Hand-over note: visit to the regional water authority

They want an uncrewed boat, run from the bank, that sounds depths and brings back water samples from reservoirs, rivers and upper estuaries. Today two people do this from a dinghy, and their safety officer wants that stopped. Several authorities will buy through one framework tender: 150 boats a year.

What they need:
- It travels in a van rack 1.4 m long, 0.65 m wide and 0.6 m high; antennas may come off. Two people carry it, at 22 kg or less ready to run. Any one lifting point must take 240 N.
- Extra payload is 5 kg, samples included.
- It works in 0.25 m of water.
- It surveys at 1 m/s for 8 hours, can make 1.5 m/s against a stream, and turns on the spot.
- It takes two separate half-litre samples per trip, from 50 to 200 mm below the surface. The line is rinsed first, and a bottle fills within two minutes.
- Each depth is tied to a position within 0.1 m.
- Sun, silt, weed and brackish water are normal. Protection is IP65. Swamped, it must still float.
- It will be run aground and left on slipways: 200 N upward on one point of support, 300 N from ahead, 150 N sideways. If the sampling gear snags, the hull must stay whole.
- A 12 mm test finger must not reach a turning blade. There must be a stop button on board, and releasing it must start nothing.
- Their field kit runs on 14.8 V lithium packs. The boat must use that voltage and recharge within 6 hours without being opened.

Price carries most of the tender's marks. The ceiling is 14,000 euros a boat, and tooling must pay for itself within the first year's boats. Processes and suppliers are open.

# The design

**1. What the brief asks in numbers**

Eight hours on a pack of about 530 Wh leaves 66 W on average. Computer, radio, camera, beacon, sounder and the rest take about 30 W, so some 36 W is left for thrust. For 1.5 m/s I allow 30 N of drag, to be checked by towing. The structural cases are 240 N on one handle, the three grounding loads, and 50 N of thrust at each propeller.

**2. One hull, formed from sheet**

A catamaran would be steadier. Carrying about 24 kg laden on two 1.2 m hulls, at 0.1 m draught and half-full sections, it needs hulls 0.2 m wide. That fits the rack, but it means two shells and either two hatches or a bridge for packs and bottles. A single hull needs one of each, and price decides.

An injection mould for a shell over 1.1 m long cannot pay back on 150 boats, and hand-laid glass fibre costs hours on every boat. I form hull, deck and lid from weatherproof ASA over plugs. The hull starts as 5 mm sheet and ends at a mean 2.9 mm. The deck's skirt laps the hull's rim by 20 mm and is bonded; an EPDM fender covers the lap along the sides and round the bow.

A 10-litre float of closed-cell foam frames and slabs lies in the bow.

**3. Turning on the spot: two thrusters, no rudder**

A rudder does nothing at rest, and sampling happens at rest. Two thrusters 320 mm apart steer by unequal thrust: 40 N each, opposed, gives 40 × 0.32 = 12.8 N m.

Motors inside the hull would need shaft seals in silty water. Mine run flooded, with epoxy-coated stators and 6 mm stainless shafts in grooved polymer bushes.

| | Needs | Has |
|---|---|---|
| Propeller, 3,500 rpm | about 0.4 N m | 0.5 N m at 17 A; 0.72 at 25 A (0.029 N m/A) |
| Bracket, 50 N at 136 mm | 6.8 N m | four M5; 6.8/0.036/2 = 94 N per bolt, still to be set against the inserts' pull-out load |
| Lance, 0.2 kg plus 0.2 kg of weed at its tip | about 0.7 N m, and briefly up to 0.8 more at the keeper's lip | 1.2 N m rated, 3.4 peak |

The blades sweep 33 cm² between hub and tip. At 3.7 m/s that gives 1000 × 0.0033 × 3.7² = 45 N, and the 80 mm pitch advances at 4.7 m/s, so the slip is believable. Ahead thrust lands on the aft bush's flange. Reverse thrust goes through a collar to the forward one.

**4. Keeping air, weed and fingers out**

Each nozzle hangs below the hull's bottom. A 2 mm plate above it carries the bottom on aft, so the propeller draws no air from behind the transom. Ring grilles fore and aft leave radial gaps under 10 mm at their narrowest. The tail guard comes off with two screws, and the propeller, once its own two are out, then pulls off aft.

Nozzles, guards, stator bases and propellers are PA12 printed from powder, because their curved, hollow shapes would need costly tools. The brackets are simpler: at 300 a year I mould them in PA6-GF30 with one slide, which I expect to halve the printed cost.

**5. Running aground**

A 5 mm aluminium skeg runs ahead of and under each nozzle, 13 mm deeper. Its ramp sheds weed. Its weakest place is the tail, 15 mm deep where it leaves the fin: 150 N at the tip gives 150 × 58/(15 × 5²/6) = 139 MPa, against a yield of about 193.

Three M5 screws hold each skeg from outside, in blind bosses keyed into a bonded strip, so it is changed with one key and no water follows the threads.

**6. Taking water without leaving a tube in harm's way**

A fixed dip tube would catch weed all day. A winch and hose could go deeper, but the brief stops at 200 mm. A lance stowed across the transom swings down 75 degrees. Its inlets then lie about 100 mm under water, level with the keel or just below it, and its tip stays 25 mm above the skegs' heels, so the skegs touch first.

A cross-slider coupling passes only torque from the servo; two aluminium cheeks carry the hub. An acetal link is the fuse: its 9.5 mm neck with a 4 mm bore has a section modulus of 81 mm³ and breaks at about 5 to 9 N m, or 25 to 45 N at the tip. A sprung keeper holds the stowed lance without power.

Pump, valves and two bottles stand in a formed ABS tub that drains overboard, apart from packs and boards. At 0.6 l/min a bottle fills in 50 s, after the line has been rinsed overboard.

**7. Power, leads and position**

Two 14.8 V, 18 Ah packs give 533 Wh. At peak the thrusters draw 2 × 25 = 50 A, under their 60 A fuse; the rest, 5.3 A at most, has a 10 A fuse of its own. A deck socket charges both at 10 A: 36/10 = 3.6 h, hatch shut.

The stop button drops a self-holding relay and the contactor. A second button must arm the relay again. Radio and beacon stay alive.

The heavy plus and minus leads run side by side, and the compass sits under the foredeck, away from them. Thruster leads run outside, from deck plugs down the transom. The hoses between tub and transom pass outboard of the trays. The sounder sits plumb under the satellite antenna, so a level boat needs no offset between depth and position.

**8. Getting in**

The hatch is held by seven screws and two thumb screws, no more than 114 mm apart. Stainless bosses stop the lid when the gasket has gone from 5 to 3.4 mm. A 300 × 222 mm aluminium cover aft lets the electronics shelf lift straight out.

**Making**
- Formed: hull, deck, lid (ASA); wet bay (ABS); dome (PC).
- Laser-cut, some bent: trays, shelf, backing plate, strips, skegs, guards, cheeks (5052); bulkheads (ABS); foam and gaskets.
- Powder-printed PA12: thruster parts, servo housing, hub, keeper, dome ring.
- Moulded: thruster brackets.
- Turned: bosses, shafts, collars, bearing tubes (316); link (acetal); lance tube and strainer (6061).
- Bought: motors, servo, bushes, packs, controllers, radio, autopilot, sounder, pump, valves, antennas, beacon, fender, handles.

**Assembly**
1. Bond backing plate, tray rib and skeg strips into the hull; fit sounder and skegs.
2. Bolt bulkheads and trays together, bond them in as one, then add the foam.
3. Fit brackets, air plates, thrusters, propellers and tail guards.
4. Fit servo housing, servo, coupling, cheeks, hub, lance and keeper.
5. Fit out the deck upside down, then bond it on. Add fender, guards, camera and dome.
6. Through the service opening: power parts, then the shelf.
7. Through the hatch: fuse box, wet bay, packs, bottles.
8. Leak-test; try thrust direction and stop circuit on the water.

**Check against the brief**

| Target | Verdict |
|---|---|
| 1.4 × 0.65 × 0.6 m | Met: about 1.26 m with the hose loop, 0.57 m over the guards, 0.53 m with rod antennas off |
| 22 kg | To be tested: budget 17 kg; I expect nearer 19 |
| 240 N per handle; 5 kg payload | To be tested |
| 0.25 m of water | To be tested: I estimate 160 to 180 mm to the skegs |
| 8 h; 1.5 m/s; turning | To be tested; 36 W for thrust spends the whole charge, so tow at 1 m/s first, and enlarge the packs if no reserve is left |
| Sample depth | To be tested with the draught |
| Two bottles, two minutes each | Met at the pump's rating: 50 s |
| 0.1 m position | To be tested, with soundings corrected for tilt: one degree shifts the beam 0.1 m at 5.7 m depth |
| IP65; floats swamped | To be tested; before that, sum the boat's weight under water against the float's lift of under 10 kg |
| Sun, silt, weed, brackish water | ASA stands the sun; wear, clogging and corrosion are to be tested, and the bare 6061 lance needs anodising |
| Grounding | Sideways met at the skeg's tail, 139 MPa; shell and other cases to be tested |
| Snag | To be tested: break the link on the first boat |
| 12 mm finger | Not shown: gaps under 10 mm stop its body, but its tip tapers and the blades start 7.5 mm behind the fore grille; try it, and add a second ring to that grille if it touches |
| Stop button | On board; that releasing it starts nothing is to be tested with the finished power board |
| 14.8 V, 6 h charge | Met: 3.6 h at full current; allow four |
| Price | Not costed: the 14,000 euro ceiling and tooling payback over 150 boats both need quotes before release; formed shells, one hull and moulded brackets serve it |

Trade-offs I accept: the lance cannot sample deeper water; a snag loses its tube and strainer; reaching the bottles means undoing nine screws; the boat will trim about a degree by the stern, which stays open until the soundings are corrected for it; and a sideways blow above about 200 N bends a skeg's tail.

design.py (build123d, millimetres) builds the pieces and their assembly, and ends with product, the parts list, where each made piece names the folder of its shop programs. Its other words: bodies: what moves as one, the first standing still; joins: how the copies of a body hold; joints: a tree, each at 0 in the pose drawn; stops: copies that meet at the end of a range; followers: pushed along until they touch; cables: drawn only; order: each copy with the way it comes from, and how far; show: about six seconds of the product at work; in_place: wound, tied or threaded where it sits; limbs: a latch, tab or flap that bends as part of its piece; yearly: how many are made in a year; spec: the ratings, loads, sizes and flows of such a product; drives: what moves each axis; tools: tool points with their payload; balances: it walks, flies, swims or balances. Part 1 of 4:

FILE: design.py
"""Uncrewed survey and water-sampling boat: formed hull and deck, two flooded thrusters, a swinging sampling lance.

x points to starboard, y forward from the transom, z up from a base line 20 under the keel.
Fittings are built with their seat on z = 0 and +z away from it."""

import math
from functools import cache

from build123d import *


LOW = (Align.CENTER, Align.CENTER, Align.MIN)
HIGH = (Align.CENTER, Align.CENTER, Align.MAX)
SIDES = (-1, 1)  # port, starboard
clearance = {3: 3.4, 4: 4.5, 5: 5.5, 6: 6.6, 8: 8.5, 12: 12.5, 16: 16.5, 20: 20.5, 22: 22.5}
clinch_hole = {3: 4.2, 4: 5.4}
insert_d = {3: 4, 4: 5, 5: 6}  # pilot holes from the inserts' table; the knurl is 0.4 larger and is melted into the wall, and the inserts are drawn without it
seal_t = 1  # every bolt through the shell has a thread-sealing washer on the dry side

hull_wall, hull_draft, transom_y, corner_r = 2.9, 3, 12, 15
# Control net of one side, keel to rim: z, half-breadth, the stem's y
hull_net = [(20, 50, 740, 0), (58, 150, 890, 0), (88, 228, 980, 0), (104, 231, 1050, 0.3), (165, 235, 1121, 0.95), (230, 238.3, 1129.3, 1), (280, 241, 1132, 1)]
net_stations = (0, 0.3, 0.6, 0.85, 0.93, 1, 1)
fine_plan, full_plan = (1, 1, 1, 0.75, 0.6, 0.35, 0), (1, 1.03, 1, 1, 0.85, 0.3, 0)
keel_z, hull_rim = hull_net[0][0], hull_net[-1][0]
panel_half, panel_foot, panel_proud, panel_low, panel_rise = 153, 178, 8, 179, 14  # the raised middle of the transom

# Deck: its skirt laps the hull's rim like the lid of a shoe box
deck_wall, deck_draft, skirt_z, bond_line, edge_r = 2.8, 4, 260, 0.1, 7
side_deck_z, aft_deck_z, cowl_z, trunk_slope, well_slope, blend_r = 329, 362, 378, 24, 32, 3
pod_y, pod_z, pod_knee, cowl_y = 250, 351, (450, 369), 632
crown_centre, crown_radii = (0, 775, 300), (215, 345, 58)
camera_y, camera_z, camera_pad_r = 968, 362, 76

# Hatch
hatch_y0, hatch_y1, hatch_half, hatch_nose, hatch_r = 322, 580, 162, (36, 70), 24
hatch_land, lid_wall, lid_crown, lid_gap, lid_hole, frame_t, bolt_inset = 34, 2.6, 4, 1, 6, 3, 22
gasket_t, gasket_gap, gasket_wide = 5, 3.4, 12  # squeezed 32 per cent
coaming_z = cowl_z - lid_wall - gasket_gap
hatch_middle = (hatch_y0 + hatch_y1) / 2
boss_d, boss_hole, boss_foot, boss_thread = 9.9, 10, (14, 8), 11
boss_key, blind_key, key_play = (11, 2.8), (9, 1.8), 0.2  # across flats and height of the hexagon that keys each boss in its plate
boss_long = boss_foot[1] + frame_t + deck_wall + gasket_gap
thumb_spots = [(s * 28, hatch_y0 + bolt_inset) for s in SIDES]
# No span between two screws is longer than 120, so the lid bows 0.15 on its gasket
hatch_spots = [(s * x, y) for s in SIDES for x, y in ((136, 348), (hatch_half - bolt_inset, 452), (100, hatch_y1 - bolt_inset))] + [(0, hatch_y1 - bolt_inset)]

# Service cover: it lies in the aft deck, over the shelf and the drive tray, and carries beacon and satellite antenna
cover_y0, cover_y1, cover_half, cover_r, cover_t, cover_play, cover_land, cover_inset = 88, 310, 150, 20, 2, 0.5, 20, 10
cover_gasket_t, cover_gap, cover_gasket_wide = 3, 2, 10  # squeezed 33 per cent
cover_z = aft_deck_z - deck_wall + cover_gap + cover_t
cover_spots = [(s * x, y) for s in SIDES for x, y in ((47, cover_y0 + cover_inset), (137, cover_y0 + 13), (cover_half - cover_inset, (cover_y0 + cover_y1) / 2), (137, cover_y1 - 13), (47, cover_y1 - cover_inset))]
blind_d, blind_hole, blind_foot, blind_neck, blind_thread = 7.9, 8, (12, 9), 5, 9  # the M4 bosses under cover and dome
blind_long = blind_foot[1] + blind_neck

# Fender, guards, handles
fender_z, fender_high, fender_proud = 274, 40, 34
guard_y, guard_long, guard_leg, guard_t, guard_pitch, guard_bolt_in = 386, 288, 28, 2, 170, 17  # its legs end 8 short of the deck
spacer_d, spacer_wall, spacer_long, spacer_tight = 8, 1, fender_high + 1, 0.4
handle_span, handle_high, handle_wide, strip_t = 132, 40, 18, 3
deck_handles, stern_handle_z = [(s * x, y) for x, y in ((213, 136), (200, 748)) for s in SIDES], 327

# Fittings on deck and transom
antenna_x, antenna_y, antenna_long, antenna_d = 93, 52, 573, 17
socket_x, socket_y, button_x, button_y = 149, 66, 31, 72
charge_spot, charge_stem, charge_outlet = (214, 42), 12, -17
beacon_y, beacon_pitch, gnss_y, gnss_high, cable_hole = 178, 44, 258, 116, 8
switch_x, switch_z, vent_spot, union_x, union_z, drain_z = 115, 325, (87, 336), 208, 299, 52
plate_spot, plate_size, plate_pitch = (-26, 238), (188, 40, 2), (150, 24)
doubler_t, doubler_half, doubler_y = 3, 166, (34, 320)
dome_r, dome_wall, dome_skirt, dome_seat, dome_bond = 45, 1.8, 20, 8, 0.1
ring_r, ring_high, ring_bolt_r, camera_pitch = 67, 17, 57, 68
camera_plate_r, camera_plate_t, camera_ear, dome_gasket, dome_gasket_t = 68, 2, 2.5, (43, 50), 5
ring_lift = blind_neck - camera_plate_t - deck_wall  # the ring lands on its bosses
compass_y = crown_centre[1]  # under the foredeck, 300 from the nearest power lead

# Thrusters: each nozzle's mouth lies wholly below the hull's bottom, under a plate that keeps air out of it
thruster_x, bracket_z, bracket_size, bracket_pitch, bracket_insert = 160, 146, (84, 64, 30), (54, 36), 10
thruster_drop, thruster_aft, foot_t, foot_half, foot_draft, bracket_wall = 136, 42, 4.4, 19, 0.7, 3
air_plate_half, air_plate_z, air_plate_t, lead_notch = 48, (1, 100), 2, (34, 13, 31)
pod_r, tip_r, throat_r, nozzle_r, pad_r, pad_pitch, pad_z = 20, 38, 39, 47, 51, 19, 16
mouth_z, vane_z, nozzle_end, arm_seat = -14, 32, 44, 3.1
grille_r, grille_t, tail_pilot, tail_screw_r, tail_ear = 29.5, 1.6, (41, 2), 47.5, 4  # the grilles leave gaps of 10 at most
arm_end_r, arm_end_long, arm_end_wide, nose_screw_r, nose_long = 40.6, 8, 8, 14, 27
stator_z, stack_long, winding_head, air_gap = 2, 14, 2, 0.5  # motor 2814: a stack of 28 x 14, 18 over its windings
tube_end = stator_z + stack_long + 2 * winding_head + 1
base_long, web_z, tube_d, bush_d, shaft_d = 15, (-9, -6), 12, 8, 6
tube_flange_d, tube_foot_d, tube_play = 17, 14, 0.04
bush_tight, bush_bore = 0.04, 6.06  # pressed in, the bore closes to 6.02, which leaves 0.07 round the journal
bell_d, bell_end, bell_screw_r, end_play = 35, tube_end + 5, 9.5, 0.1
shaft_ends, shaft_play, shaft_tight, flat_z, flat_deep = (-18, bell_end), 0.05, 0.02, (-16.5, -10.5), 0.5
collar_d, collar_long = 14, 6
blades, blade_pitch, blade_t, blade_edge, blade_z = 3, 80, 2.8, 1, (3.5, 20.5)
collar_z = web_z[0] - 1 - end_play - collar_long

# Skegs: each runs ahead of a nozzle and on under it, and reaches 13 deeper; three screws hold it from outside
skeg_x, skeg_y, skeg_t, skeg_bend_r, skeg_half, skeg_flange, deadrise = 158, 117, 5, 7, 75, (-24, 16), 26.8
skeg_outline = [(skeg_half, 8), (-47, 103), (-172, 103), (-172, 93), (-114, 88), (-skeg_half, 40)]  # forward of the flange's middle, and down from the bend
skeg_pitch, skeg_bed, skeg_thread = 60, 0.7, 9
skeg_screws = [(k * skeg_pitch, 0) for k in (-1, 0, 1)]
skeg_strip_flat, skeg_strip_wings = 18, [(-50, 3.6), (34, 6.5)]  # half its flat middle; the inboard and the outboard edge, each with its bend
skeg_boss_long = boss_foot[1] + strip_t + skeg_bed + hull_wall

# Sampling lance: it lies stowed across the transom
pivot_x, pivot_z, lance_up, lance_aft, lance_swing = -150, 203, 33, 70, 75
servo_lugs, servo_lug_z, horn_z, horn_r, servo_lead_z = [(x, y) for x in (-34, 14) for y in (-5, 5)], 29, 47, 7, 8
housing_x, housing_y, housing_wall, housing_floor, housing_top = (-55, 29), (-23, 22), 2.5, 3, 54
cheek_t, cheek_gap, cheek_screws = 3, 26, [(-48, 12), (-48, -16), (-14, -17)]
cheek_dowels, dowel_d, dowel_long, dowel_play = [(-48, 3), (-23, -17)], 4, 40, 0.3
pivot_d, pivot_play, hub_r, hub_float, stop_r = 25, 0.6, 15, 0.5, 22  # the play is more than sintering scatters
# Cross-slider coupling between servo and hub: it floats 1.1 every way across the shaft and 1.4 along it
slider_d, slider_t, slider_slot, slider_float, slider_gap = 31, 5, 5.7, 1.15, 1.4
dog_d, dog_lift, tongue_wide, pilot_d = 5.5, 2, 5.3, 8
dog_reach = horn_r + dog_d / 2
outer_cheek_z = housing_top + cheek_t + cheek_gap
dowel_deep = dowel_long - 2 * cheek_t - cheek_gap
clamp_xs, clamp_up = (12, 26), lance_up + 13
tube_od, tube_id, tube_long, tube_tail, tube_thread, barb_thread, elbow_angle = 16, 10, 75, -22, 12, 10, 45
barrel_long, link_shank, link_neck, link_collar, link_relief, link_bore, link_seal_t = 55, 53, (9.5, 4), 3.5, (10, 2.5), 4, 1.5  # the shear link, in the hub's barrel
link_shoulder = link_shank + link_neck[1] + link_collar
link_long, tube_x = link_shoulder + tube_thread, tube_tail + link_shoulder + link_seal_t
tube_spigot, spigot_d, strainer_seal_z = 4, 14.6, 16.6
tube_nose = (11.8, 1.6)  # diameter and length
strainer_d, strainer_long, strainer_cone, strainer_bore = 22, 139, 14, (10, 114)
band_d, band_z = 24, (76, 111)
strainer_holes, inlet_d = (93, 100, 107), 2  # lowered, they lie 100 under water, below the keel
mesh_d, mesh_long, mesh_gap, mesh_flange, mesh_seat = 7, 60, 0.5, (11.8, 1), (12, 18.6)  # the filter thimble, and the diameter and depth of its seat
strainer_x = tube_x + tube_long - tube_thread
keeper_x, keeper_wide, keeper_foot, keeper_play, keeper_screws = 219, 10, 7, 0.2, [(253, 5), (236, 5), (253, 34)]
lip_t, lip_root, barb_down, barb_deep = 2.2, 19, 7, 2.2  # the sprung lip holds about 3.5 N, four times what the lance weighs there

# Inside
bulkhead_t, bulkhead_top, aft_bulkhead_y, fore_bulkhead_y = 4, 276, 290, 654  # the y of their forward faces
window_half, window_sill = 150, 140  # the aft bulkhead is an open frame
seat_line, side_line, seat_top = 0.12, 1.2, 60  # glue lines: a bulkhead centres itself in the V of the bottom, and is filleted to the sides
foam_z, foam_t, slab_t, foam_layers, foam_plan = 190, 20, 10, 3, [(212, 0), (196, 130), (140, 290), (50, 385)]
cell_rim, cell_rib, cell_y = 20, 20, 140  # between two slabs, the foam's layers are frames round four sealed cells
backing_size, sheet_t, bend_r = (396, 54, 3), 2, 2
ear_x, ear_top, packer_size, packer_spot = (-211, -112), 245, (36, 31), (20, 7)  # the backing plate's ear behind the lance's housing
tray_z, tray_lip, tray_bolt_x, tray_bolt_z, drive_tray_wide, battery_tray_wide = 100, 34, 126, 122, 300, 280
tray_flange, tray_notch, rib_y, rib_half = 20, 6, 500, 136
floor_z = tray_z + sheet_t
# The packs stand on end under the hatch's opening and lift straight out; they lie to starboard, against lance gear, pump and contactor, so the boat floats upright at z = 107
battery_size, battery_xs, battery_y, pad_t, strap_wide, strap_t = (74, 74, 141), (-14, 86), 399, 3, 25, 1.5
battery_spots = [(x, battery_y) for x in battery_xs]
cradle_wall, cradle_layers = 12, 2
# Wet bay: a tub ahead of the packs holds bottles, pump, valves and their hose joints; its floor lies 43 above the waterline and drains overboard
bay_size, bay_y, bay_nose, bay_r, bay_edge_r, bay_draft, bay_wall = (232, 166, 176), 533, (20, 39), 14, 6, 3, 2
bay_post_long, bearer_x, bearer_y = 45, 40, (484, 606)
bay_drain_y, drain_turn, drain_tail, scupper_y, scupper_z = 468, 15, 28, 460, 128
bay_z = floor_z + bay_post_long + seal_t
bay_floor_z = bay_z + bay_wall
wing_holes = [((-200, 262), 8), ((200, 262), 8), ((-176, 262), 10)]  # in the aft bulkhead: the bay's hoses and leads pass outboard of trays and packs
bottle_d, bottle_high, bottle_x, bottle_y, cap_tails, tail_long, tail_z = 72, 176, 40, 498, [(-10, 0), (10, 0)], 16, 170
rack_half, rack_foot, rack_high, rack_long = 87, 20, 70, 84  # higher than the lid lets a bottle rise
rack_spots = [(s * (rack_half + 13), v * 20) for s in SIDES for v in SIDES]
# The shelf lifts straight out under the service cover; the units on the tray below it are screwed down from above, all within that opening
post_long, post_spots = 120, [(s * 102, y) for s in SIDES for y in (120, 276)]
shelf_size, shelf_y = (220, 172), 198
shelf_z = floor_z + post_long + sheet_t
# Windows in the trays, as centre and size; the first lies over the leak probe and the sounder's nut
drive_windows = [((0, 238), (50, 74)), ((76, 254), (36, 42)), ((0, 134), (170, 56)), *[((x, 66), (76, 56)) for x in (-92, 0, 92)]]
battery_windows = [((0, 324), (200, 36)), ((0, 467), (150, 28)), ((0, 570), (48, 116)), *[((s * 88, 582), (64, 92)) for s in SIDES], *[(spot, (44, 44)) for spot in battery_spots]]
bulkhead_windows = [((x, z), (84, 42)) for x in (-104, 0, 104) for z in (163, 230)] + [((0, 78), (150, 40))]
frame_windows = [*[((s * 52, 76), (84, 36)) for s in SIDES], *[((s * 190, 196), (40, 88)) for s in SIDES]]
# Bought units: their size, the spots where they stand, and the holes in their ears (tray, bay) or their tapped holes (shelf)
tray_units = {
    "Speed controller": ((30, 64, 18), [(-100, 200), (100, 200)], [(-22, 0), (22, 0)]),
    "Contactor": ((54, 40, 56), [(-64, 252)], [(-27, 0), (27, 0)]),
    "Return post": ((30, 30, 30), [(-50, 184)], [(-22, 0), (22, 0)]),
    "Drive fuses": ((36, 26, 22), [(12, 184)], [(-25, 0), (25, 0)]),
}
bay_units = {
    "Pump": ((52, 88, 52), [(-58, 572)], [(-32, 0), (32, 0)]),
    "Valve block": ((66, 44, 46), [(46, 576)], [(-40, 0), (40, 0)]),
}
shelf_units = {
    "Computer": ((90, 64, 26), [(64, 160)], [(-35, -22), (35, 22)]),
    "Satellite receiver": ((56, 46, 16), [(-70, 240)], [(-18, -14), (18, 14)]),
    "Radio": ((76, 56, 20), [(60, 238)], [(-28, -18), (28, 18)]),
}
unit_thread, ear_t = 7, 3
fuse_size, fuse_feet, fuse_spot = (60, 40, 30), [(-36, 0), (36, 0)], (-88, 398)  # on the battery tray, to port of the packs
autopilot_size, autopilot_spot, leak_y = (44, 82, 16), (-10, 241), 220
board_size, board_spot, board_pitch, board_lift = (110, 80, 1.6), (-40, 154), (100, 70), 8
clip_high = 5.8
clip_spots = {"Deck doubler": [(s * 158, 270, aft_deck_z - doubler_t) for s in SIDES], "Deck": [(s * 140, 612, cowl_z) for s in SIDES], "Camera plate": [(0, 918, camera_z - camera_plate_t)]}
board_plugs = {"supply": (-47, 18), "contactor": (-47, 2), "pump": (-47, -9), "valves": (-47, -21), "leak": (-34, -33), "servo": (-20, -33), "buttons": (-4, -33),
               "beacon": (11, -33), "stop": (22, -33), "sensor": (35, -33), "radio": (22, 33), "computer": (34, 33), "autopilot": (47, 8)}


def tan(degrees):
    return math.tan(math.radians(degrees))


def both_sides(side):
    """A closed outline from its starboard half."""
    return [*side, *[(-x, y) for x, y in side[::-1]]]


def grid(pitch):
    return [(s * pitch[0] / 2, v * pitch[1] / 2) for s in SIDES for v in SIDES]


def half_section(*points):
    """Half the section of a round piece, as (radius, z)."""
    with BuildSketch(Plane.XZ) as sketch:
        Polygon(*points, align=None)
    return sketch.sketch


def round_part(*profile):
    with BuildPart() as piece:
        revolve(half_section(*profile), Axis.Z)
    return piece.part


def hexagon(across_flats, z=0):
    with BuildSketch(Plane.XY.offset(z)) as sketch:
        RegularPolygon(across_flats / 2, 6, major_radius=False)
    return sketch.sketch


def key_holes(spots, key):
    """The hexagonal holes that keep bosses from turning."""
    with BuildSketch() as sketch:
        with Locations(*spots):
            RegularPolygon((key[0] + key_play) / 2, 6, major_radius=False)
    return sketch.sketch


def folded(line, t=sheet_t, r=bend_r):
    """The section of a bent sheet, from the corners (y, z) of its middle line."""
    with BuildSketch(Plane.YZ) as sketch:
        with BuildLine():
            FilletPolyline(*line, radius=r + t / 2)
        trace(line_width=t)
    return sketch.sketch


def drill(places, d, depth, over=0.0):
    """Holes that start over above each place and go depth below it."""
    with Locations(*[(p if isinstance(p, Location) else Pos(*p)) * Pos(0, 0, over) for p in places]):
        Cylinder(d / 2, depth + over, align=HIGH, mode=Mode.SUBTRACT)


def studs(places, d, high):
    with Locations(*places):
        Cylinder(d / 2, high, align=LOW)


def windows(spots, z=0, r=8):
    with BuildSketch(Plane.XY.offset(z)) as sketch:
        for centre, size in spots:
            with Locations(centre):
                RectangleRounded(*size, r)
    return sketch.sketch


# ---------------------------------------------------------------- Places

FLIP = Rot(180, 0, 0)


def hull_transom(z):
    return transom_y + (hull_rim - z) * tan(hull_draft)


def deck_out(z):
    """How far the deck's outside stands beyond the hull's rim."""
    return bond_line + deck_wall + (hull_rim - z) * tan(deck_draft)


def on_hull(x, z, proud=0):
    return Pos(x, hull_transom(z) - proud, z) * Rot(90 + hull_draft, 0, 0)


def on_stern(x, z, proud=panel_proud):
    return Pos(x, transom_y - deck_out(z) - proud, z) * Rot(90 - deck_draft, 0, 0)


def behind(seats, deep):
    """The far side of a wall, facing the other way."""
    return [seat * Pos(0, 0, -deep) * FLIP for seat in seats]


def on_each(seats, spots):
    return [seat * (spot if isinstance(spot, Location) else Pos(*spot)) for seat in seats for spot in spots]


def around(count, place, first=0):
    return [Rot(0, 0, first + k * 360 / count) * place for k in range(count)]


def net_row(z, half, stem, full):
    aft = hull_transom(z)
    return [(half * (a + (b - a) * full), aft + (stem - aft) * s, z) for s, a, b in zip(net_stations, fine_plan, full_plan)]


sheer_curve = Edge.make_bezier(*net_row(*hull_net[-1]))


def on_sheer(side, y, z, out):
    """A seat that faces outboard, out beyond the hull's rim."""
    u = min((k / 400 for k in range(200)), key=lambda u: abs((sheer_curve @ u).Y - y))
    point, way = sheer_curve @ u, sheer_curve % u
    normal = Vector(side * way.Y, -way.X, 0)
    return Plane(Vector(side * point.X, point.Y, z) + normal * out, x_dir=Vector(0, 0, 1).cross(normal), z_dir=normal).location


starboard_skin = Face.make_bezier_surface([net_row(*row) for row in hull_net])


def on_bottom(side):
    """A skeg's seat: x runs forward along the hull's bottom, z away from it."""
    aft, (middle, normal), fore = (starboard_skin.find_intersection_points(Axis((skeg_x, skeg_y + y, 0), (0, 0, 1)))[0] for y, _ in skeg_screws)
    return Plane((side * middle.X, middle.Y, middle.Z), x_dir=fore[0] - aft[0], z_dir=Vector(side * abs(normal.X), normal.Y * -math.copysign(1, normal.Z), -abs(normal.Z))).location


def on_port_side(y, z):
    spot, normal = starboard_skin.find_intersection_points(Axis((0, y, z), (1, 0, 0)))[0]
    out = normal * math.copysign(1, normal.X)
    return Plane((-spot.X, y, z), x_dir=(out.Y, out.X, 0), z_dir=(-out.X, out.Y, out.Z)).location


skegs = [on_bottom(s) for s in SIDES]
brackets = [on_hull(s * thruster_x, bracket_z) for s in SIDES]
nozzles = on_each(brackets, [(0, -thruster_drop, thruster_aft)])
base_line = Pos(0, 0, 51.8)  # sets the skegs on the floor
motors = [nozzles[0] * Rot(0, 0, 90), nozzles[1]]  # each lead leaves upward and outboard
pivot = on_hull(pivot_x, pivot_z, panel_proud)
lance = pivot * Pos(0, lance_up, lance_aft) * Rot(0, 90, 0)
handles = [Pos(x, y, side_deck_z) * Rot(0, 0, 90) for x, y in deck_handles] + [on_stern(0, stern_handle_z)]
guards = [on_sheer(s, guard_y, fender_z, deck_out(fender_z) + fender_proud) for s in SIDES]
guard_spots = [Pos(s * guard_pitch / 2, spacer_long / 2, -guard_bolt_in) * Rot(-90, 0, 0) for s in SIDES]
antennas, sockets, buttons = ([Pos(s * x, y, aft_deck_z) for s in SIDES] for x, y in ((antenna_x, antenna_y), (socket_x, socket_y), (button_x, button_y)))
main_switch, stop_button, vent = on_stern(-switch_x, switch_z), on_stern(switch_x, switch_z), on_stern(*vent_spot)
unions = [on_stern(s * union_x, union_z, 0) for s in SIDES]
beacon, camera, gnss = Pos(0, beacon_y, cover_z), Pos(0, camera_y, camera_z), Pos(0, gnss_y, cover_z)
compass = Pos(0, compass_y, crown_centre[2] + crown_radii[2] - deck_wall - 0.2) * FLIP
sounder, drain = Pos(0, gnss_y, keel_z) * FLIP, on_hull(0, drain_z)
stern_plate = on_hull(*plate_spot, panel_proud)
charge_socket, scupper = Pos(*charge_spot, side_deck_z), on_port_side(scupper_y, scupper_z)
backing = behind([on_hull(0, bracket_z)], hull_wall)[0]
fuse_box = Pos(*fuse_spot, floor_z) * Rot(0, 0, 90)
pump, valve_block = (Pos(*bay_units[name][1][0], bay_floor_z) * Rot(0, 0, turn) for name, turn in (("Pump", -90), ("Valve block", 0)))
bay_drain = Pos(0, bay_drain_y, bay_floor_z)
board = Pos(*board_spot, shelf_z + board_lift)

handle_feet = [(s * handle_span / 2, 0) for s in SIDES]
beacon_feet, camera_feet = ([(s * pitch / 2, 0) for s in SIDES] for pitch in (beacon_pitch, camera_pitch))
ring_feet = around(3, Pos(ring_bolt_r, 0), 90)
housing_feet = [(*cheek_screws[0], -panel_proud), (*cheek_screws[1], -panel_proud), (22, -3, 0), (22, 15, 0)]
servo_lead = (-45, -1, -panel_proud)
pad_spots = [Pos(x, pad_r, pad_z + z) * Rot(-90, 0, 0) for x, z in grid((pad_pitch, pad_pitch))]
arm_spots = around(4, Pos(arm_end_r + arm_seat, 0, -arm_end_long / 2) * Rot(0, 90, 0))
nose_spots = around(2, Pos(nose_screw_r, 0, -base_long - 4) * FLIP, 135)
tail_spots = around(2, Pos(tail_screw_r, 0, vane_z - tail_pilot[1]))
bell_spots = around(2, Pos(bell_screw_r, 0, bell_end))
horn_spots = around(4, Pos(horn_r, 0, horn_z))
dog_spots = horn_spots[::2]
inlets = [Rot(0, 0, turn) * Pos(0, -band_d / 2, z) * Rot(90, 0, 0) for z in strainer_holes for turn in (0, 90, 180, 270)]
elbow = Pos(0, 0, 11) * Rot(elbow_angle, 0, 0)
cap_outlets = [Pos(x, y, tail_z) * Rot(-90, 0, 0) for x, y in cap_tails]
drain_outlet = Pos(0, 0, scupper_z - bay_z) * Rot(0, 0, drain_turn) * Rot(0, -90, 0)
set_screw = Rot(0, 0, 225) * Pos(collar_d / 2 + 0.5, 0, collar_z + collar_long / 2) * Rot(0, 90, 0)
phase_wires = Rot(0, 0, 45) * Pos(13, 0, 0)
motor_lead = Rot(0, 0, 45) * Pos(pod_r, 0, -base_long - 6) * Rot(0, 90, 0)
sole, toe = pad_r + air_plate_t - thruster_drop, thruster_aft + pad_z + pad_pitch / 2 + 7
fuse_seats, bay_unit_seats = on_each([fuse_box], fuse_feet), on_each([pump], bay_units["Pump"][2]) + on_each([valve_block], bay_units["Valve block"][2])
rack_seats = [Pos(x, bottle_y + y, bay_floor_z) for x, y in rack_spots]

# Holes in the shells: (seats on the outer face, diameter)
hull_holes = [
    (on_each(brackets, grid(bracket_pitch)), clearance[5]),
    (on_each([pivot], housing_feet + keeper_screws) + on_each([stern_plate], grid(plate_pitch)), clearance[4]),
    (on_each([pivot], [servo_lead]), clearance[8]),
    ([drain, scupper], clearance[12]),
    ([sounder], clearance[20]),
    (on_each(skegs, skeg_screws), boss_hole),
]
deck_holes = [
    (on_each([camera], camera_feet), clearance[3]),
    (on_each(handles, handle_feet), clearance[6]),
    (on_each([camera], ring_feet), blind_hole),
    ([Pos(x, y, coaming_z) for x, y in thumb_spots + hatch_spots], boss_hole),
    ([vent, camera, *unions], clearance[12]),
    ([*antennas, *buttons, charge_socket], clearance[16]),
    ([*sockets, main_switch, stop_button], clearance[22]),
]
lid_holes = [([Pos(x, y, cowl_z) for x, y in thumb_spots + hatch_spots], lid_hole)]
bay_holes = [(rack_seats + bay_unit_seats, clearance[4]), ([bay_drain], clearance[12])]

# Middle lines (y, z) of the bent sheets
tray_mid, tray_aft = tray_z + sheet_t / 2, hull_wall + backing_size[2] + sheet_t / 2
aft_lip_y, mid_lip_y, fore_lip_y = aft_bulkhead_y - bulkhead_t - sheet_t / 2, aft_bulkhead_y + sheet_t / 2, fore_bulkhead_y - bulkhead_t - sheet_t / 2
drive_tray_line = [(hull_transom(tray_z + 40) + tray_aft, tray_z + 40), (hull_transom(tray_mid) + tray_aft, tray_mid), (aft_lip_y, tray_mid), (aft_lip_y, tray_z + tray_lip)]
battery_tray_line = [(mid_lip_y, tray_z + tray_lip), (mid_lip_y, tray_mid), (fore_lip_y, tray_mid), (fore_lip_y, tray_z + tray_lip)]
rack_line = both_sides([(-rack_half - rack_foot, sheet_t / 2), (-rack_half, sheet_t / 2), (-rack_half, rack_high)])
guard_line = both_sides([(-(spacer_long + guard_t) / 2, guard_leg - guard_t / 2), (-(spacer_long + guard_t) / 2, 0)])
wing_ends = [(y, strip_t / 2 + (abs(y) - skeg_strip_flat) * tan(bend)) for y, bend in skeg_strip_wings]
skeg_strip_line = [wing_ends[0], *[(s * skeg_strip_flat, strip_t / 2) for s in SIDES], wing_ends[1]]


def skeg_line(side):
    """From the flange's outboard edge to the heel; the fin hangs plumb from the sloping bottom."""
    deep, lean = max(v for u, v in skeg_outline), math.radians(deadrise)
    return [(side * y, skeg_t / 2 + z) for y, z in ((skeg_flange[1], 0), (skeg_flange[0], 0), (skeg_flange[0] - deep * math.sin(lean), deep * math.cos(lean)))]


# ---------------------------------------------------------------- Hull, deck and hatch


def panel_flat(wall, half=panel_half):
    """Half the flat of the transom's raised middle, on a face that lies wall inside it."""
    lean = (panel_foot - panel_half) / panel_proud
    return half - wall * (math.hypot(1, lean) - lean), lean


def hull_panel(wall=0.0):
    flat, lean = panel_flat(wall, panel_half - 1)
    low = panel_low + wall * math.tan(math.atan(panel_proud / panel_rise) / 2)
    with BuildPart() as panel:
        for z, proud in ((low, 0), (low + panel_rise, panel_proud), (hull_rim + wall, panel_proud)):
            with BuildSketch(Plane.XY.offset(z)):
                face, half = hull_transom(z) - proud + wall, flat + (panel_proud - proud) * lean
                Polygon(*both_sides([(half, face), (half + (proud + 1) * lean, face + proud + 1)]), align=None)
        loft(ruled=True)
    return panel.part


@cache
def hull_skin():
    """The bare hull as one solid: two fair sides, a flat keel and the transom, with round edges where they meet the transom."""
    rows = [net_row(*row) for row in hull_net]
    sides = [Face.make_bezier_surface([[(s * x, y, z) for x, y, z in row] for row in rows]) for s in SIDES]
    pair = lambda points: [Edge.make_bezier(*[(s * x, y, z) for x, y, z in points]) for s in SIDES]
    low, high = (Edge.make_line((-x, y, z), (x, y, z)) for x, y, z in (rows[0][0], rows[-1][0]))
    flats = [Face(Wire(edges)) for edges in (pair(rows[0]) + [low], pair(rows[-1]) + [high], pair([row[0] for row in rows]) + [low, high])]
    with BuildPart() as skin:
        add(Solid(Shell(sides + flats)).fix())
        fillet(skin.edges().filter_by(lambda e: e.bounding_box().max.Y < 3 * transom_y and e.center().Z < hull_rim - 1), corner_r)
    return skin.part


def make_hull():
    with BuildPart() as hull:
        add(hull_skin())
        offset(amount=-hull_wall, openings=hull.faces().sort_by(Axis.Z)[-1])
        add(hull_panel())
        add(hull_panel(hull_wall), mode=Mode.SUBTRACT)
        for seats, d in hull_holes:
            drill(seats, d, hull_wall + 1.5, over=1.5)
    return hull.part


def sheer_line(z, out):
    """The hull's rim from the starboard quarter round the bow to the port quarter, moved outward and to height z."""
    spots = (0, 0.15, 0.3, 0.45, 0.56, 0.65, 0.73, 0.8, 0.86, 0.91, 0.96, 1)
    side = [sheer_curve @ u + (sheer_curve % u).cross(Vector(0, 0, out)) + Vector(0, 0, z - hull_rim) for u in spots]
    side[0] += (sheer_curve % 0) * (transom_y - out - side[0].Y)
    ends = [sheer_curve % 0, Vector((sheer_curve % 0).X, -(sheer_curve % 0).Y, 0)]
    return Edge.make_spline(side + [Vector(-p.X, p.Y, p.Z) for p in side[-2::-1]], ends)


def deck_plan(z, wall):
    out = deck_out(z) - wall
    with BuildSketch() as plan:
        with BuildLine():
            line = sheer_line(0, out)
            add(line)
            Line(line @ 1, line @ 0)
        make_face()
        fillet(plan.vertices(), corner_r + out)
    return plan.sketch.moved(Pos(0, 0, z))


def hatch_plan(out, z=0):
    """The lid's plan, grown by out."""
    with BuildSketch(Plane.XY.offset(z)) as plan:
        Polygon(*both_sides([(hatch_half, hatch_y0), (hatch_half, hatch_y1 - hatch_nose[1]), (hatch_half - hatch_nose[0], hatch_y1)]), align=None)
        if out:
            offset(amount=out, kind=Kind.INTERSECTION)
        fillet(plan.vertices(), max(hatch_r + out, 12))
    return plan.sketch


def cover_plan(out, z=0):
    """The service cover's plan, grown by out."""
    with BuildSketch(Plane.XY.offset(z)) as plan:
        with Locations((0, (cover_y0 + cover_y1) / 2)):
            RectangleRounded(2 * (cover_half + out), cover_y1 - cover_y0 + 2 * out, max(cover_r + out, 5))
    return plan.sketch


def round_plan(out, z):
    with BuildSketch(Plane.XY.offset(z)) as plan:
        with Locations((0, camera_y)):
            Circle(camera_pad_r + out)
    return plan.sketch


def plateau(plan, out, z0, z1, draft, r, wall=0.0):
    """A drafted step from z0 up to z1 with a round top edge; with wall, the room under it."""
    out -= wall * tan(45 - draft / 2)
    with BuildPart() as step:
        loft([plan(out + (z1 - wall - z) * tan(draft), z) for z in (z0, z1 - wall)], ruled=True)
        fillet(step.edges().group_by(Axis.Z)[-1], r - wall)
    return step.part


def aft_deck(wall, foot):
    flat, lean = panel_flat(wall)
    with BuildPart() as trunk:
        for z in (foot, aft_deck_z - wall):
            with BuildSketch(Plane.XY.offset(z)):
                face, half = transom_y - deck_out(z) - panel_proud + wall, panel_foot - wall / math.cos(math.radians(trunk_slope)) + (aft_deck_z - z) * tan(trunk_slope)
                Polygon(*both_sides([(flat, face), (half, face + (half - flat) / lean), (half, hatch_y1 + 20)]), align=None)
        loft(ruled=True)
        fillet(trunk.edges().filter_by(lambda e: e.center().Z > aft_deck_z - wall - 0.01 or panel_foot < abs(e.center().X) and foot + 1 < e.center().Z and e.center().Y < 100), edge_r - wall)
    return trunk.part


def crown(wall):
    """The hump of the foredeck."""
    ball = Solid.make_sphere(1).rotate(Axis.X, 90).rotate(Axis.Y, 90)
    with BuildPart() as hump:
        add(scale(ball, tuple(r - wall * k for r, k in zip(crown_radii, (1.5, 2.2, 1.0))), about=(0, 0, 0), mode=Mode.PRIVATE).moved(Pos(*crown_centre)))
        split(bisect_by=Plane.XY.offset(side_deck_z - 7))
    return hump.part


@cache
def deck_body(wall=0.0, foot=skirt_z):
    """The deck as one solid: its outside, or with wall the room under it."""
    with BuildPart() as deck:
        # side decks and foredeck, and the cowl that rises between them
        with BuildSketch(Plane.YZ) as profile:
            Polygon((-30, 200), (1200, 200), (1200, side_deck_z), (cowl_y + 28, side_deck_z), (cowl_y, cowl_z), (hatch_y1 - 20, cowl_z), pod_knee, (pod_y + 8, pod_z), (pod_y, side_deck_z), (-30, side_deck_z), align=None)
            fillet(profile.vertices().filter_by(lambda v: pod_knee[0] <= v.X < hatch_y1), 300)
            fillet(profile.vertices().filter_by(lambda v: 0 < v.X < pod_y + 10 or cowl_y - 1 < v.X < cowl_y + 30), 11)
            if wall:
                offset(amount=-wall)
        extrude(amount=300, both=True)
        loft([deck_plan(z, wall) for z in (foot, cowl_z + 20)], ruled=True, mode=Mode.INTERSECT)
        tops = deck.faces().filter_by(lambda f: f.geom_type != GeomType.BSPLINE and f.normal_at().Z > 0.2)
        fillet([e for f in tops for e in f.edges() if sum(e.is_same(g) for h in tops for g in h.edges()) == 1], edge_r - wall)
        # the well that the lid lies in, the aft deck, and the coaming
        loft([hatch_plan(4 + wall / math.cos(math.radians(well_slope)) + (z - aft_deck_z) * tan(well_slope), z) for z in (aft_deck_z - 14, cowl_z + 20)], ruled=True, mode=Mode.SUBTRACT)
        fillet(deck.edges(Select.LAST).filter_by(lambda e: e.bounding_box().min.Z > aft_deck_z - 13), 6 - wall)
        add(aft_deck(wall, foot))
        add(plateau(hatch_plan, -5, aft_deck_z - 8, coaming_z, 5, 4.5, wall))
        fillet(deck.edges(Select.LAST).filter_by(lambda e: abs(e.center().Z - aft_deck_z + wall) < 0.01), blend_r - 1 + wall)
        # the foredeck's hump and the camera's pad
        add(crown(wall))
        add(plateau(round_plan, 0, side_deck_z - 5, camera_z, 20, 6, wall))
        fillet(deck.edges(Select.LAST).filter_by(lambda e: e.bounding_box().size.Z > 8 and e.length > 200), blend_r + wall)
    return deck.part


def make_deck():
    with BuildPart() as deck:
        add(deck_body())
        add(deck_body(deck_wall, skirt_z - 10), mode=Mode.SUBTRACT)
        extrude(hatch_plan(-hatch_land, coaming_z), amount=6, both=True, mode=Mode.SUBTRACT)
        extrude(cover_plan(cover_play, aft_deck_z), amount=6, both=True, mode=Mode.SUBTRACT)
        for seats, d in deck_holes:
            drill(seats, d, deck_wall + 1.5, over=1.5)
    return deck.part


def lid_body(wall=0.0, foot=aft_deck_z + lid_gap):
    with BuildPart() as lid:
        add(plateau(hatch_plan, 0, foot, cowl_z, 5, 5, wall))
        add(plateau(hatch_plan, -52, cowl_z - lid_wall - 1, cowl_z + lid_crown, 55, 6, wall))
    return lid.part


def make_hatch_lid():
    with BuildPart() as lid:
        add(lid_body())
        add(lid_body(lid_wall, aft_deck_z - 10), mode=Mode.SUBTRACT)
        for seats, d in lid_holes:
            drill(seats, d, lid_wall + 1, over=1)
    return lid.part


def gasket(plan, inset, wide, t, spots, hole):
    """A band of EPDM sponge, drawn free, with an eye round each boss"""
    with BuildPart() as band:
        with BuildSketch():
            add(plan(wide / 2 - inset))
            add(plan(-wide / 2 - inset), mode=Mode.SUBTRACT)
            with Locations(*spots):
                Circle(hole)
                Circle(hole / 2, mode=Mode.SUBTRACT)
        extrude(amount=t)
    return band.part


def make_hatch_gasket():
    return gasket(hatch_plan, bolt_inset, gasket_wide, gasket_t, thumb_spots + hatch_spots, boss_hole)


def make_cover_gasket():
    return gasket(cover_plan, cover_inset, cover_gasket_wide, cover_gasket_t, cover_spots, blind_hole)


def make_service_cover():
    """Painted like the deck; it is the satellite antenna's ground plane too"""
    with BuildPart() as cover:
        extrude(cover_plan(0), amount=cover_t)
        drill(cover_spots + [(x, beacon_y) for x, y in beacon_feet], clearance[4], 0, over=cover_t)
        drill([(0, beacon_y)], cable_hole, 0, over=cover_t)
        drill([(0, gnss_y)], clearance[12], 0, over=cover_t)
    return cover.part


def make_hatch_frame():
    """Stiffens the coaming from below"""
    with BuildPart() as frame:
        extrude(hatch_plan(-11), amount=frame_t)
        extrude(hatch_plan(-hatch_land), amount=frame_t, mode=Mode.SUBTRACT)
        extrude(key_holes(thumb_spots + hatch_spots, boss_key), amount=frame_t, mode=Mode.SUBTRACT)
    return frame.part


def boss(d, foot, key, long, screw, core, thread_long):
    """A blind thread, so no water follows the screw; what it holds lands on its top, which sets the gasket's squeeze.
    Its hexagon sits in a metal plate and bears more torque than the screw, so the glue round it only seals"""
    r, (foot_d, foot_high), thread_end = d / 2, foot, long - thread_long
    with BuildPart() as piece:
        revolve(half_section((0, 0), (foot_d / 2 - 0.4, 0), (foot_d / 2, 0.4), (foot_d / 2, foot_high), (r, foot_high), (r, long - 0.3), (r - 0.3, long), (0, long)), Axis.Z)
        extrude(hexagon(key[0], foot_high), amount=key[1])
        revolve(half_section((0, long), (screw / 2, long), (screw / 2, thread_end), (core / 2, thread_end), (core / 2, thread_end - 2.5), (0, thread_end - 2.5 - core / 2 * tan(20))), Axis.Z, mode=Mode.SUBTRACT)
    return piece.part


def make_hatch_boss():
    return boss(boss_d, boss_foot, boss_key, boss_long, 5, 4.2, boss_thread)


def make_blind_boss():
    return boss(blind_d, blind_foot, blind_key, blind_long, 4, 3.3, blind_thread)


def make_skeg_boss():
    return boss(boss_d, boss_foot, boss_key, skeg_boss_long, 5, 4.2, skeg_thread)


def make_fender():
    """One length of D profile, bonded over the lap of deck and hull."""
    path = sheer_line(fender_z, deck_out(fender_z))
    half, lean = fender_high / 2, fender_high / 2 * tan(deck_draft)
    with BuildPart() as fender:
        with BuildSketch(Plane(path @ 0, x_dir=(path % 0).cross(Vector(0, 0, 1)), z_dir=-(path % 0))):
            with BuildLine():
                Polyline((fender_proud - half, half), (-lean, half), (lean, -half), (fender_proud - half, -half))
                ThreePointArc((fender_proud - half, -half), (fender_proud, 0), (fender_proud - half, half))
            make_face()
        sweep(path=path)
        drill(on_each(guards, guard_spots), spacer_d - spacer_tight, spacer_long + 1, over=1)
    return fender.part


def make_fender_guard():
    """It is bolted through the fender alone, so a knock reaches the hull only through the rubber."""
    with BuildPart() as guard:
        extrude(folded(guard_line, guard_t), amount=guard_long / 2, both=True)
        fillet(guard.edges().filter_by(Axis.Y).group_by(Axis.Z)[-1], 4)
        drill([Pos(0, 0, guard_t / 2) * FLIP * spot for spot in guard_spots], clearance[5], spacer_long + guard_t, over=guard_t)
    return guard.part


def make_guard_spacer():
    """It stands in the fender between the guard's legs, and the bolt clamps through it"""
    return round_part((spacer_d / 2 - spacer_wall, 0), (spacer_d / 2, 0), (spacer_d / 2, spacer_long), (spacer_d / 2 - spacer_wall, spacer_long))


def make_deck_doubler():
    """Bonded under the aft deck: the ledge of the service cover; it takes a push of 20 N on an antenna's tip at 65 MPa"""
    with BuildPart() as doubler:
        with BuildSketch():
            with Locations((0, sum(doubler_y) / 2)):
                RectangleRounded(2 * doubler_half, doubler_y[1] - doubler_y[0], 10)
            add(cover_plan(-cover_land), mode=Mode.SUBTRACT)
        extrude(amount=doubler_t)
        for seats, d in ((antennas + buttons, clearance[16]), (sockets, clearance[22])):
            drill([tuple(seat.position)[:2] for seat in seats], d, 0, over=doubler_t)
        extrude(key_holes(cover_spots, blind_key), amount=doubler_t, mode=Mode.SUBTRACT)
    return doubler.part


def make_handle_strip():
    """Spreads the load of a handle inside the shell"""
    with BuildPart() as strip:
        with BuildSketch():
            SlotCenterToCenter(handle_span, 22)
            with Locations(*handle_feet):
                Circle(clearance[6] / 2, mode=Mode.SUBTRACT)
        extrude(amount=strip_t)
    return strip.part


def make_skeg_strip():
    """Bonded into the bilge, whose curve its two bends follow: it carries a skeg's threads and spreads a sideways knock over the shell"""
    with BuildPart() as strip:
        extrude(folded(skeg_strip_line, strip_t, skeg_bend_r), amount=skeg_half, both=True)
        fillet(strip.edges().filter_by(lambda e: abs(e.length - strip_t) < 0.01), 12)
        extrude(key_holes(skeg_screws, boss_key), amount=strip_t, mode=Mode.SUBTRACT)
    return strip.part


def make_stern_plate():
    with BuildPart() as plate:
        with BuildSketch():
            RectangleRounded(*plate_size[:2], 3)
            with Locations(*grid(plate_pitch)):
                Circle(clearance[4] / 2, mode=Mode.SUBTRACT)
        extrude(amount=plate_size[2])
    return plate.part


def dome_body(wall=0.0, foot=0):
    """A half ball on a skirt with 3 degrees of draft."""
    r, lean = dome_r - wall, math.radians(3)
    knee = (r * math.cos(lean), dome_skirt + r * math.sin(lean))
    with BuildPart() as dome:
        with BuildSketch(Plane.XZ):
            with BuildLine():
                Polyline((0, dome_skirt + r), (0, foot), (knee[0] + (knee[1] - foot) * math.tan(lean), foot), knee)
                RadiusArc(knee, (0, dome_skirt + r), -r)
            make_face()
        revolve(axis=Axis.Z)
    return dome.part


def make_dome():
    with BuildPart() as dome:
        add(dome_body())
        add(dome_body(dome_wall, -10), mode=Mode.SUBTRACT)
    return dome.part


def make_dome_ring():
    """The dome is bonded into its rebate; a sponge gasket under it seals on the deck."""
    seat_r = dome_r + 0.25 + dome_skirt * tan(3)
    with BuildPart() as base:
        revolve(half_section((40, 0), (ring_r, 0), (ring_r, 4), (seat_r + 6, ring_high), (seat_r + 0.6, ring_high), (seat_r, ring_high - 0.6), (seat_r, dome_seat), (40, dome_seat)), Axis.Z)
        add(ring(2 * dome_gasket[0] - 2, 2 * dome_gasket[1] + 2, 0, gasket_gap - ring_lift), mode=Mode.SUBTRACT)
        drill(ring_feet, clearance[4], 0, over=ring_high)
        drill(on_each(ring_feet, [(0, 0, ring_high)]), 9, ring_high - 5)
    return base.part


def make_dome_seal():
    """EPDM sponge, drawn free; squeezed 32 per cent, it asks 120 N of the three screws"""
    return ring(2 * dome_gasket[0], 2 * dome_gasket[1], 0, dome_gasket_t)


def make_camera_plate():
    """Bonded under the camera's pad: it backs the seal and carries the threads, so dome and camera come off from outside"""
    with BuildPart() as plate:
        with BuildSketch():
            Circle(camera_plate_r)
            Circle(22, mode=Mode.SUBTRACT)
        extrude(amount=camera_plate_t)
        extrude(key_holes(ring_feet, blind_key), amount=camera_plate_t, mode=Mode.SUBTRACT)
        drill(camera_feet, clinch_hole[3], 0, over=camera_plate_t)
    return plate.part


# ---------------------------------------------------------------- Inner structure


def bulkhead_plan(y):
    """The hull's inner section at y, as (x, z), less the glue line."""
    cut = hull_skin().intersect(Face.make_rect(600, 600, Plane.XZ.offset(-y))).faces()[0]
    with BuildSketch() as seat:
        add(Plane.XZ.offset(-y).to_local_coords(cut))
        offset(amount=-hull_wall - seat_line)
        Rectangle(600, 2 * seat_top, mode=Mode.INTERSECT)
    with BuildSketch() as plan:
        add(Plane.XZ.offset(-y).to_local_coords(cut))
        offset(amount=-hull_wall - side_line)
        add(seat.sketch)
        with Locations((0, bulkhead_top)):
            Rectangle(600, 50, align=(Align.CENTER, Align.MIN), mode=Mode.SUBTRACT)
        with Locations((0, keel_z + hull_wall)):
            Circle(12, mode=Mode.SUBTRACT)  # limber hole
        with Locations(*[(s * tray_bolt_x, tray_bolt_z) for s in SIDES]):
            Circle(clearance[4] / 2, mode=Mode.SUBTRACT)
    return plan.sketch


def make_aft_bulkhead():
    with BuildPart() as bulkhead:
        extrude(bulkhead_plan(aft_bulkhead_y), amount=bulkhead_t, dir=(0, 0, 1))
        with BuildSketch():
            with Locations((0, window_sill)):
                RectangleRounded(2 * window_half, 200, 25, align=(Align.CENTER, Align.MIN))
        extrude(amount=bulkhead_t, mode=Mode.SUBTRACT)
        extrude(windows(frame_windows), amount=bulkhead_t, mode=Mode.SUBTRACT)
        for spot, d in wing_holes:
            drill([spot], d, 0, over=bulkhead_t)
    return bulkhead.part


def make_fore_bulkhead():
    with BuildPart() as bulkhead:
        extrude(bulkhead_plan(fore_bulkhead_y), amount=bulkhead_t, dir=(0, 0, 1))
        extrude(windows(bulkhead_windows), amount=bulkhead_t, mode=Mode.SUBTRACT)
    return bulkhead.part


def make_tray_rib():
    """Beds the middle of the battery tray on the hull's bottom."""
    with BuildPart() as rib:
        extrude(bulkhead_plan(rib_y), amount=bulkhead_t, dir=(0, 0, 1))
        Box(2 * rib_half, 2 * tray_z, bulkhead_t, align=LOW, mode=Mode.INTERSECT)
        extrude(windows([((s * 38, 68), (56, 34)) for s in SIDES]), amount=bulkhead_t, mode=Mode.SUBTRACT)
    return rib.part


def foam_outline():
    with BuildSketch() as plan:
        Polygon(*both_sides(foam_plan), align=None)
        fillet(plan.vertices().filter_by(lambda v: v.Y > 0), 60)
    return plan.sketch


def make_buoyancy_slab():
    with BuildPart() as slab:
        extrude(foam_outline(), amount=slab_t)
    return slab.part


def make_buoyancy_frame():
    """Three lie between the slabs, which shut their cells: a float of 10 litres in the bow."""
    with BuildSketch() as cells:
        add(foam_outline())
        offset(amount=-cell_rim)
        with Locations((0, cell_y)), PolarLocations(0, 2, angular_range=180):
            Rectangle(2 * foam_plan[-1][1], cell_rib, mode=Mode.SUBTRACT)
    with BuildPart() as frame:
        extrude(foam_outline(), amount=foam_t)
        extrude(cells.sketch, amount=foam_t, dir=(0, 0, 1), mode=Mode.SUBTRACT)
    return frame.part


def make_backing_plate():
    """Takes the thrust of both brackets into the transom, and with its ear a snag on the lance; y runs down."""
    (outboard, inboard), low, top = ear_x, backing_size[1] / 2, bracket_z - ear_top
    half = backing_size[0] / 2
    with BuildPart() as plate:
        with BuildSketch() as plan:
            Polygon((-half, low), (-half, 0), (outboard, -low), (outboard, top), (inboard, top), (inboard, -low), (half, -low), (half, low), align=None)
            fillet(plan.vertices(), 10)
            with Locations(*[(s * thruster_x + x, y) for s in SIDES for x, y in grid(bracket_pitch)]):
                Circle(clearance[5] / 2, mode=Mode.SUBTRACT)
            with GridLocations(116, 0, 2, 1):
                SlotOverall(100, 26, mode=Mode.SUBTRACT)
        extrude(amount=backing_size[2], dir=(0, 0, 1))
        for spots, d in ((housing_feet, clearance[4]), ([servo_lead], clearance[8])):
            drill([tuple((backing.inverse() * seat).position)[:2] for seat in on_each([pivot], spots)], d, 0, over=backing_size[2])
    return plate.part


def make_housing_packer():
    """Fills the transom's raised middle between the backing plate's ear and the housing's two pads."""
    with BuildPart() as packer:
        with BuildSketch():
            with Locations(packer_spot):
                RectangleRounded(*packer_size, 4)
        extrude(amount=panel_proud)
        drill([(x, y) for x, y, z in housing_feet[2:]], clearance[6], 0, over=panel_proud)
    return packer.part


def unit_feet(units):
    return [(x + u, y + v) for size, spots, holes in units.values() for x, y in spots for u, v in holes]


def lip_bolts(y):
    return [Pos(s * tray_bolt_x, y, tray_bolt_z) * Rot(90, 0, 0) for s in SIDES]


tray_bolts = [brackets[k] * Pos(-s * bracket_pitch[0] / 2, -bracket_pitch[1] / 2) for k, s in enumerate(SIDES)]

def pan(line, wide):
    """A tray with a lip at each end, a flange along each side, and open corners."""
    aft, fore, side = line[1][0] + tray_notch, line[2][0] - tray_notch, (wide - sheet_t) / 2
    flanges = folded(both_sides([(-side, tray_z + tray_flange), (-side, tray_mid)]))
    with BuildPart() as tray:
        extrude(folded(line), amount=wide / 2 - tray_notch, both=True)
        extrude(flanges.moved(Pos(0, aft, 0) * Rot(0, 0, 90)), amount=fore - aft, dir=(0, 1, 0))
    return tray.part


def make_drive_tray():
    """Carries the power parts, and spreads the speed controllers' heat."""
    with BuildPart() as tray:
        add(pan(drive_tray_line, drive_tray_wide))
        drill([(x, y, floor_z) for x, y in post_spots], clearance[4], sheet_t)
        drill([(x, y, floor_z) for x, y in unit_feet(tray_units)], clinch_hole[4], sheet_t)
        extrude(windows(drive_windows, tray_z), amount=sheet_t, mode=Mode.SUBTRACT)
        drill(lip_bolts(aft_lip_y), clearance[4], sheet_t, over=sheet_t)
        drill(behind(tray_bolts, tray_aft), 14, sheet_t, over=sheet_t)  # room for the heads of two bracket bolts
    return tray.part


def make_battery_tray():
    """Its flanges span from each bulkhead to the rib."""
    with BuildPart() as tray:
        add(pan(battery_tray_line, battery_tray_wide))
        drill(lip_bolts(mid_lip_y) + lip_bolts(fore_lip_y), clearance[4], sheet_t, over=sheet_t)
        drill([(x, bottle_y + y, floor_z) for x, y in rack_spots], clearance[4], sheet_t)
        drill(fuse_seats, clinch_hole[4], sheet_t)
        with BuildSketch(Plane.XY.offset(tray_z)):
            with Locations(*[(x + s * (battery_size[0] + strap_t) / 2, y) for x, y in battery_spots for s in SIDES]):
                SlotOverall(strap_wide + 7, 5, rotation=90)
        extrude(amount=sheet_t, mode=Mode.SUBTRACT)
        extrude(windows(battery_windows, tray_z), amount=sheet_t, mode=Mode.SUBTRACT)
    return tray.part


def bay_body(wall=0.0, over=0):
    """The tub as one solid: its outside, or with wall the room in it, which runs on over its rim."""
    (wide, long, deep), (nose_x, nose_y) = bay_size, bay_nose
    aft, fore = bay_y - long / 2, bay_y + long / 2
    with BuildPart() as body:
        with BuildSketch(Plane.XY.offset(bay_z + wall)) as plan:
            Polygon(*both_sides([(wide / 2, aft), (wide / 2, fore - nose_y), (wide / 2 - nose_x, fore)]), align=None)
            if wall:
                offset(amount=-wall * tan(45 - bay_draft / 2), kind=Kind.INTERSECTION)
            fillet(plan.vertices(), bay_r - wall)
        extrude(amount=deep - wall + over, taper=-bay_draft)
        fillet(body.edges().group_by(Axis.Z)[0], bay_edge_r - wall)
    return body.part


def make_wet_bay():
    """Its walls stand as high as the bottles' couplings, between all that is wet and all that is live; it passes the hatch with the packs out."""
    with BuildPart() as tub:
        add(bay_body())
        add(bay_body(bay_wall, 10), mode=Mode.SUBTRACT)
        for seats, d in bay_holes:
            drill(seats, d, bay_wall + 1, over=1)
    return tub.part


def make_bay_bearer():
    """Closed-cell foam on edge, under bottles, pump and valves."""
    with BuildPart() as bearer:
        Box(bearer_y[1] - bearer_y[0], bay_z - floor_z, foam_t, align=Align.MIN)
    return bearer.part


def make_bottle_rack():
    with BuildPart() as rack:
        extrude(folded(rack_line), amount=rack_long / 2, both=True)
        fillet(rack.edges().filter_by(Axis.Z).filter_by(lambda e: abs(e.center().Y) > rack_half + rack_foot - 1), 8)
        drill([(0, s * bottle_x, rack_high) for s in SIDES], bottle_d + 1, sheet_t, over=sheet_t)
        drill([(y, x, sheet_t) for x, y in rack_spots], clearance[4], sheet_t)
        with BuildSketch(Plane.XZ):
            with Locations((0, rack_high / 2)):
                RectangleRounded(rack_long - 28, rack_high - 28, 8)
        extrude(amount=rack_half + sheet_t, both=True, mode=Mode.SUBTRACT)
    return rack.part


def make_shelf():
    with BuildPart() as shelf:
        with BuildSketch():
            with Locations((0, shelf_y)):
                RectangleRounded(*shelf_size, 8)
        extrude(amount=sheet_t)
        extrude(windows([(board_spot, (80, 56))]), amount=sheet_t, mode=Mode.SUBTRACT)
        drill(unit_feet(shelf_units) + post_spots, clearance[4], 0, over=sheet_t)
        drill(on_each([Pos(*board_spot)], grid(board_pitch)), clinch_hole[3], 0, over=sheet_t)
    return shelf.part


def pad(wide, long):
    with BuildPart() as piece:
        with BuildSketch():
            RectangleRounded(wide, long, 4)
        extrude(amount=pad_t)
    return piece.part


def make_battery_pad():
    return pad(battery_size[0] - 6, battery_size[1] - 6)


def make_battery_cradle():
    """Closed-cell foam, two layers round the foot of each pack, with room for its strap."""
    wide, long = battery_size[:2]
    with BuildPart() as cradle:
        with BuildSketch():
            RectangleRounded(wide + 2 * cradle_wall, long + 2 * cradle_wall, 10)
            RectangleRounded(wide + 0.4, long + 0.4, 10, mode=Mode.SUBTRACT)
            RectangleRounded(wide + 8, strap_wide + 7, 2, mode=Mode.SUBTRACT)
        extrude(amount=foam_t)
    return cradle.part


def make_autopilot_pad():
    return pad(*autopilot_size[:2])


def make_power_board():
    with BuildPart() as pcb:
        with BuildSketch():
            RectangleRounded(*board_size[:2], 3)
            with Locations(*grid(board_pitch)):
                Circle(1.6, mode=Mode.SUBTRACT)
        extrude(amount=board_size[2])
    return pcb.part


# ---------------------------------------------------------------- Thrusters: z runs aft along the shaft, y up


def foot_top(z):
    """The thickness of the bracket's foot, z aft of the transom."""
    return foot_t - (z - bracket_size[2]) * tan(foot_draft)


@cache
def bracket_body():
    """The moulding's outside: a block, and under water a channel-shaped foot that the nozzle hangs from."""
    wide, high, deep = bracket_size
    with BuildPart() as foot:
        with BuildSketch():
            with Locations((0, sole)):
                Rectangle(2 * foot_half, -2 * sole)
        extrude(amount=toe, taper=1)
        with BuildSketch(Plane.YZ):
            Polygon((sole, 0), (-20, 0), (-20 - deep * tan(1), deep), (sole + foot_top(toe) + 2, toe), (sole, toe), align=None)
        extrude(amount=foot_half, both=True, mode=Mode.INTERSECT)
        with BuildSketch(Plane.XY.offset(deep)):
            with Locations((0, sole + foot_t)):
                RectangleRounded(2 * foot_half - 8.6, -sole, 1.5, align=(Align.CENTER, Align.MIN))
        extrude(amount=toe, taper=-foot_draft, mode=Mode.SUBTRACT)
    with BuildPart() as body:
        with BuildSketch():
            RectangleRounded(wide, high, 12)
        extrude(amount=deep, taper=1.5)
        fillet(body.edges().group_by(Axis.Z)[-1], 5)
        add(foot.part)
    return body.part


@cache
def bracket_room():
    """What the core takes out: all but four bosses for the inserts, and their ribs"""
    floor = bracket_size[2] - bracket_wall
    with BuildPart() as room:
        with BuildSketch():
            RectangleRounded(bracket_size[0] - 2 * bracket_wall, bracket_size[1] - 2 * bracket_wall, 12 - bracket_wall)
        extrude(amount=floor, taper=1.5)
        fillet(room.edges().group_by(Axis.Z)[-1], 2)
        with BuildSketch():
            with Locations((0, sole + 3.8)):
                RectangleRounded(2 * (foot_half - bracket_wall), -sole - 22, 1.5, align=(Align.CENTER, Align.MIN))
        extrude(amount=floor, taper=1)
        with BuildSketch():
            with Locations(*grid(bracket_pitch)):
                Circle(5.2)
        extrude(amount=floor, taper=-foot_draft, mode=Mode.SUBTRACT)
        for size, pitch in (((10, 1.6), (bracket_pitch[0] + 16, bracket_pitch[1])), ((1.6, 10), (bracket_pitch[0], bracket_pitch[1] + 16))):
            with BuildSketch():
                with Locations(*grid(pitch)):
                    Rectangle(*size)
            extrude(amount=floor, taper=-foot_draft, mode=Mode.SUBTRACT)
        with Locations(*grid(bracket_pitch)):
            add(round_part((0, 0), (2.8, 0), (2.5, floor), (0, floor)))
    return room.part


foot_holes = on_each([Pos(0, air_plate_t - thruster_drop, thruster_aft)], pad_spots)


def make_thruster_bracket():
    with BuildPart() as bracket:
        add(bracket_body())
        add(bracket_room(), mode=Mode.SUBTRACT)
        drill(foot_holes, clearance[3], 0, over=foot_t)
        drill(grid(bracket_pitch), insert_d[5], 0, over=bracket_insert + 1)
    return bracket.part


def make_air_plate():
    """Between foot and nozzle, it carries the hull's bottom on aft, so that the thruster draws no air from a dry transom; y runs aft"""
    (fore, aft), (notch_x, notch_wide, notch_long) = air_plate_z, lead_notch
    with BuildPart() as plate:
        with BuildSketch() as plan:
            Polygon(*both_sides([(air_plate_half, fore), (air_plate_half, aft - 30), (air_plate_half - 18, aft)]), align=None)
            fillet(plan.vertices().filter_by(lambda v: v.Y > fore), 20)
            with Locations((notch_x, 0)):
                SlotOverall(2 * notch_long, notch_wide, rotation=90, mode=Mode.SUBTRACT)  # for the motor's lead
            with Locations((0, thruster_aft + pad_z)), Locations(*grid((pad_pitch, pad_pitch))):
                Circle(clearance[3] / 2, mode=Mode.SUBTRACT)
        extrude(amount=air_plate_t)
    return plate.part


def skeg(side):
    """It takes the boat's weight ashore and the first knock in shallows, and its ramp sheds weed ahead of the nozzle"""
    edge, corner, heel = (Vector(0, *p) for p in skeg_line(side))
    fin = Plane(corner, x_dir=(1, 0, 0), z_dir=Vector(1, 0, 0).cross(heel - corner))
    with BuildPart() as piece:
        extrude(folded(skeg_line(side), skeg_t, skeg_bend_r), amount=200, both=True)
        with BuildSketch(fin) as outline:
            Polygon((-skeg_half, -40), (skeg_half, -40), *skeg_outline, align=None)
            fillet(outline.vertices().filter_by(lambda v: v.Y > 90), 4)
            fillet(outline.vertices().filter_by(lambda v: 30 < v.Y < 90), 16)
        extrude(amount=50, both=True, mode=Mode.INTERSECT)
        drill(skeg_screws, clearance[5], 0, over=skeg_t)
    return piece.part


def make_port_skeg():
    return skeg(-1)


def make_starboard_skeg():
    return skeg(1)


def ring_side(outside):
    """The outer or inner line of the nozzle's foil section, from the mouth aft, as (radius, z)."""
    with BuildLine() as line:
        if outside:
            TangentArc((44.2, -2), (nozzle_r, mouth_z), tangent=(1.2, -28))
            Polyline((44.2, -2), (43, vane_z), (41.7, nozzle_end))
        else:
            TangentArc((throat_r + 0.4, -2), (nozzle_r - 2.6, mouth_z), tangent=(0.4, -28))
            Polyline((throat_r + 0.4, -2), (throat_r, vane_z), (throat_r + 0.9, nozzle_end))
    return line.wires()[0]


def ring_body(outside):
    """All that lies within that line."""
    ends = ring_side(outside).vertices().sort_by(Axis.Y)
    with BuildPart() as body:
        with BuildSketch(Plane.XZ):
            with BuildLine():
                add(ring_side(outside))
                Polyline(ends[0], (0, mouth_z), (0, nozzle_end), ends[-1])
            make_face()
        revolve(axis=Axis.Z)
    return body.part


def tail_cone(wall=0.0):
    r, long = pod_r - wall, 30 - 1.3 * wall
    with BuildPart() as cone:
        with BuildSketch(Plane.XZ):
            with BuildLine():
                Bezier((r, vane_z), (r - 0.5, vane_z + 0.5 * long), (0.45 * r, vane_z + 0.9 * long), (2, vane_z + long))
                Polyline((2, vane_z + long), (0, vane_z + long), (0, vane_z), (r, vane_z))
            make_face()
        revolve(axis=Axis.Z)
    return cone.part


def arm_pockets():
    with BuildPart() as pockets:
        with BuildSketch(Plane.XY):
            with PolarLocations(arm_end_r - 4, 4):
                Rectangle(8.1, arm_end_wide + 0.3)
        extrude(amount=mouth_z, taper=-0.6)
    return pockets.part


def tail_ears(z, high):
    with BuildPart() as ears:
        with BuildSketch(Plane.XY.offset(z)):
            with PolarLocations(tail_screw_r - 4, 2):
                SlotCenterToCenter(8, 8.4)
        extrude(amount=high)
    return ears.part
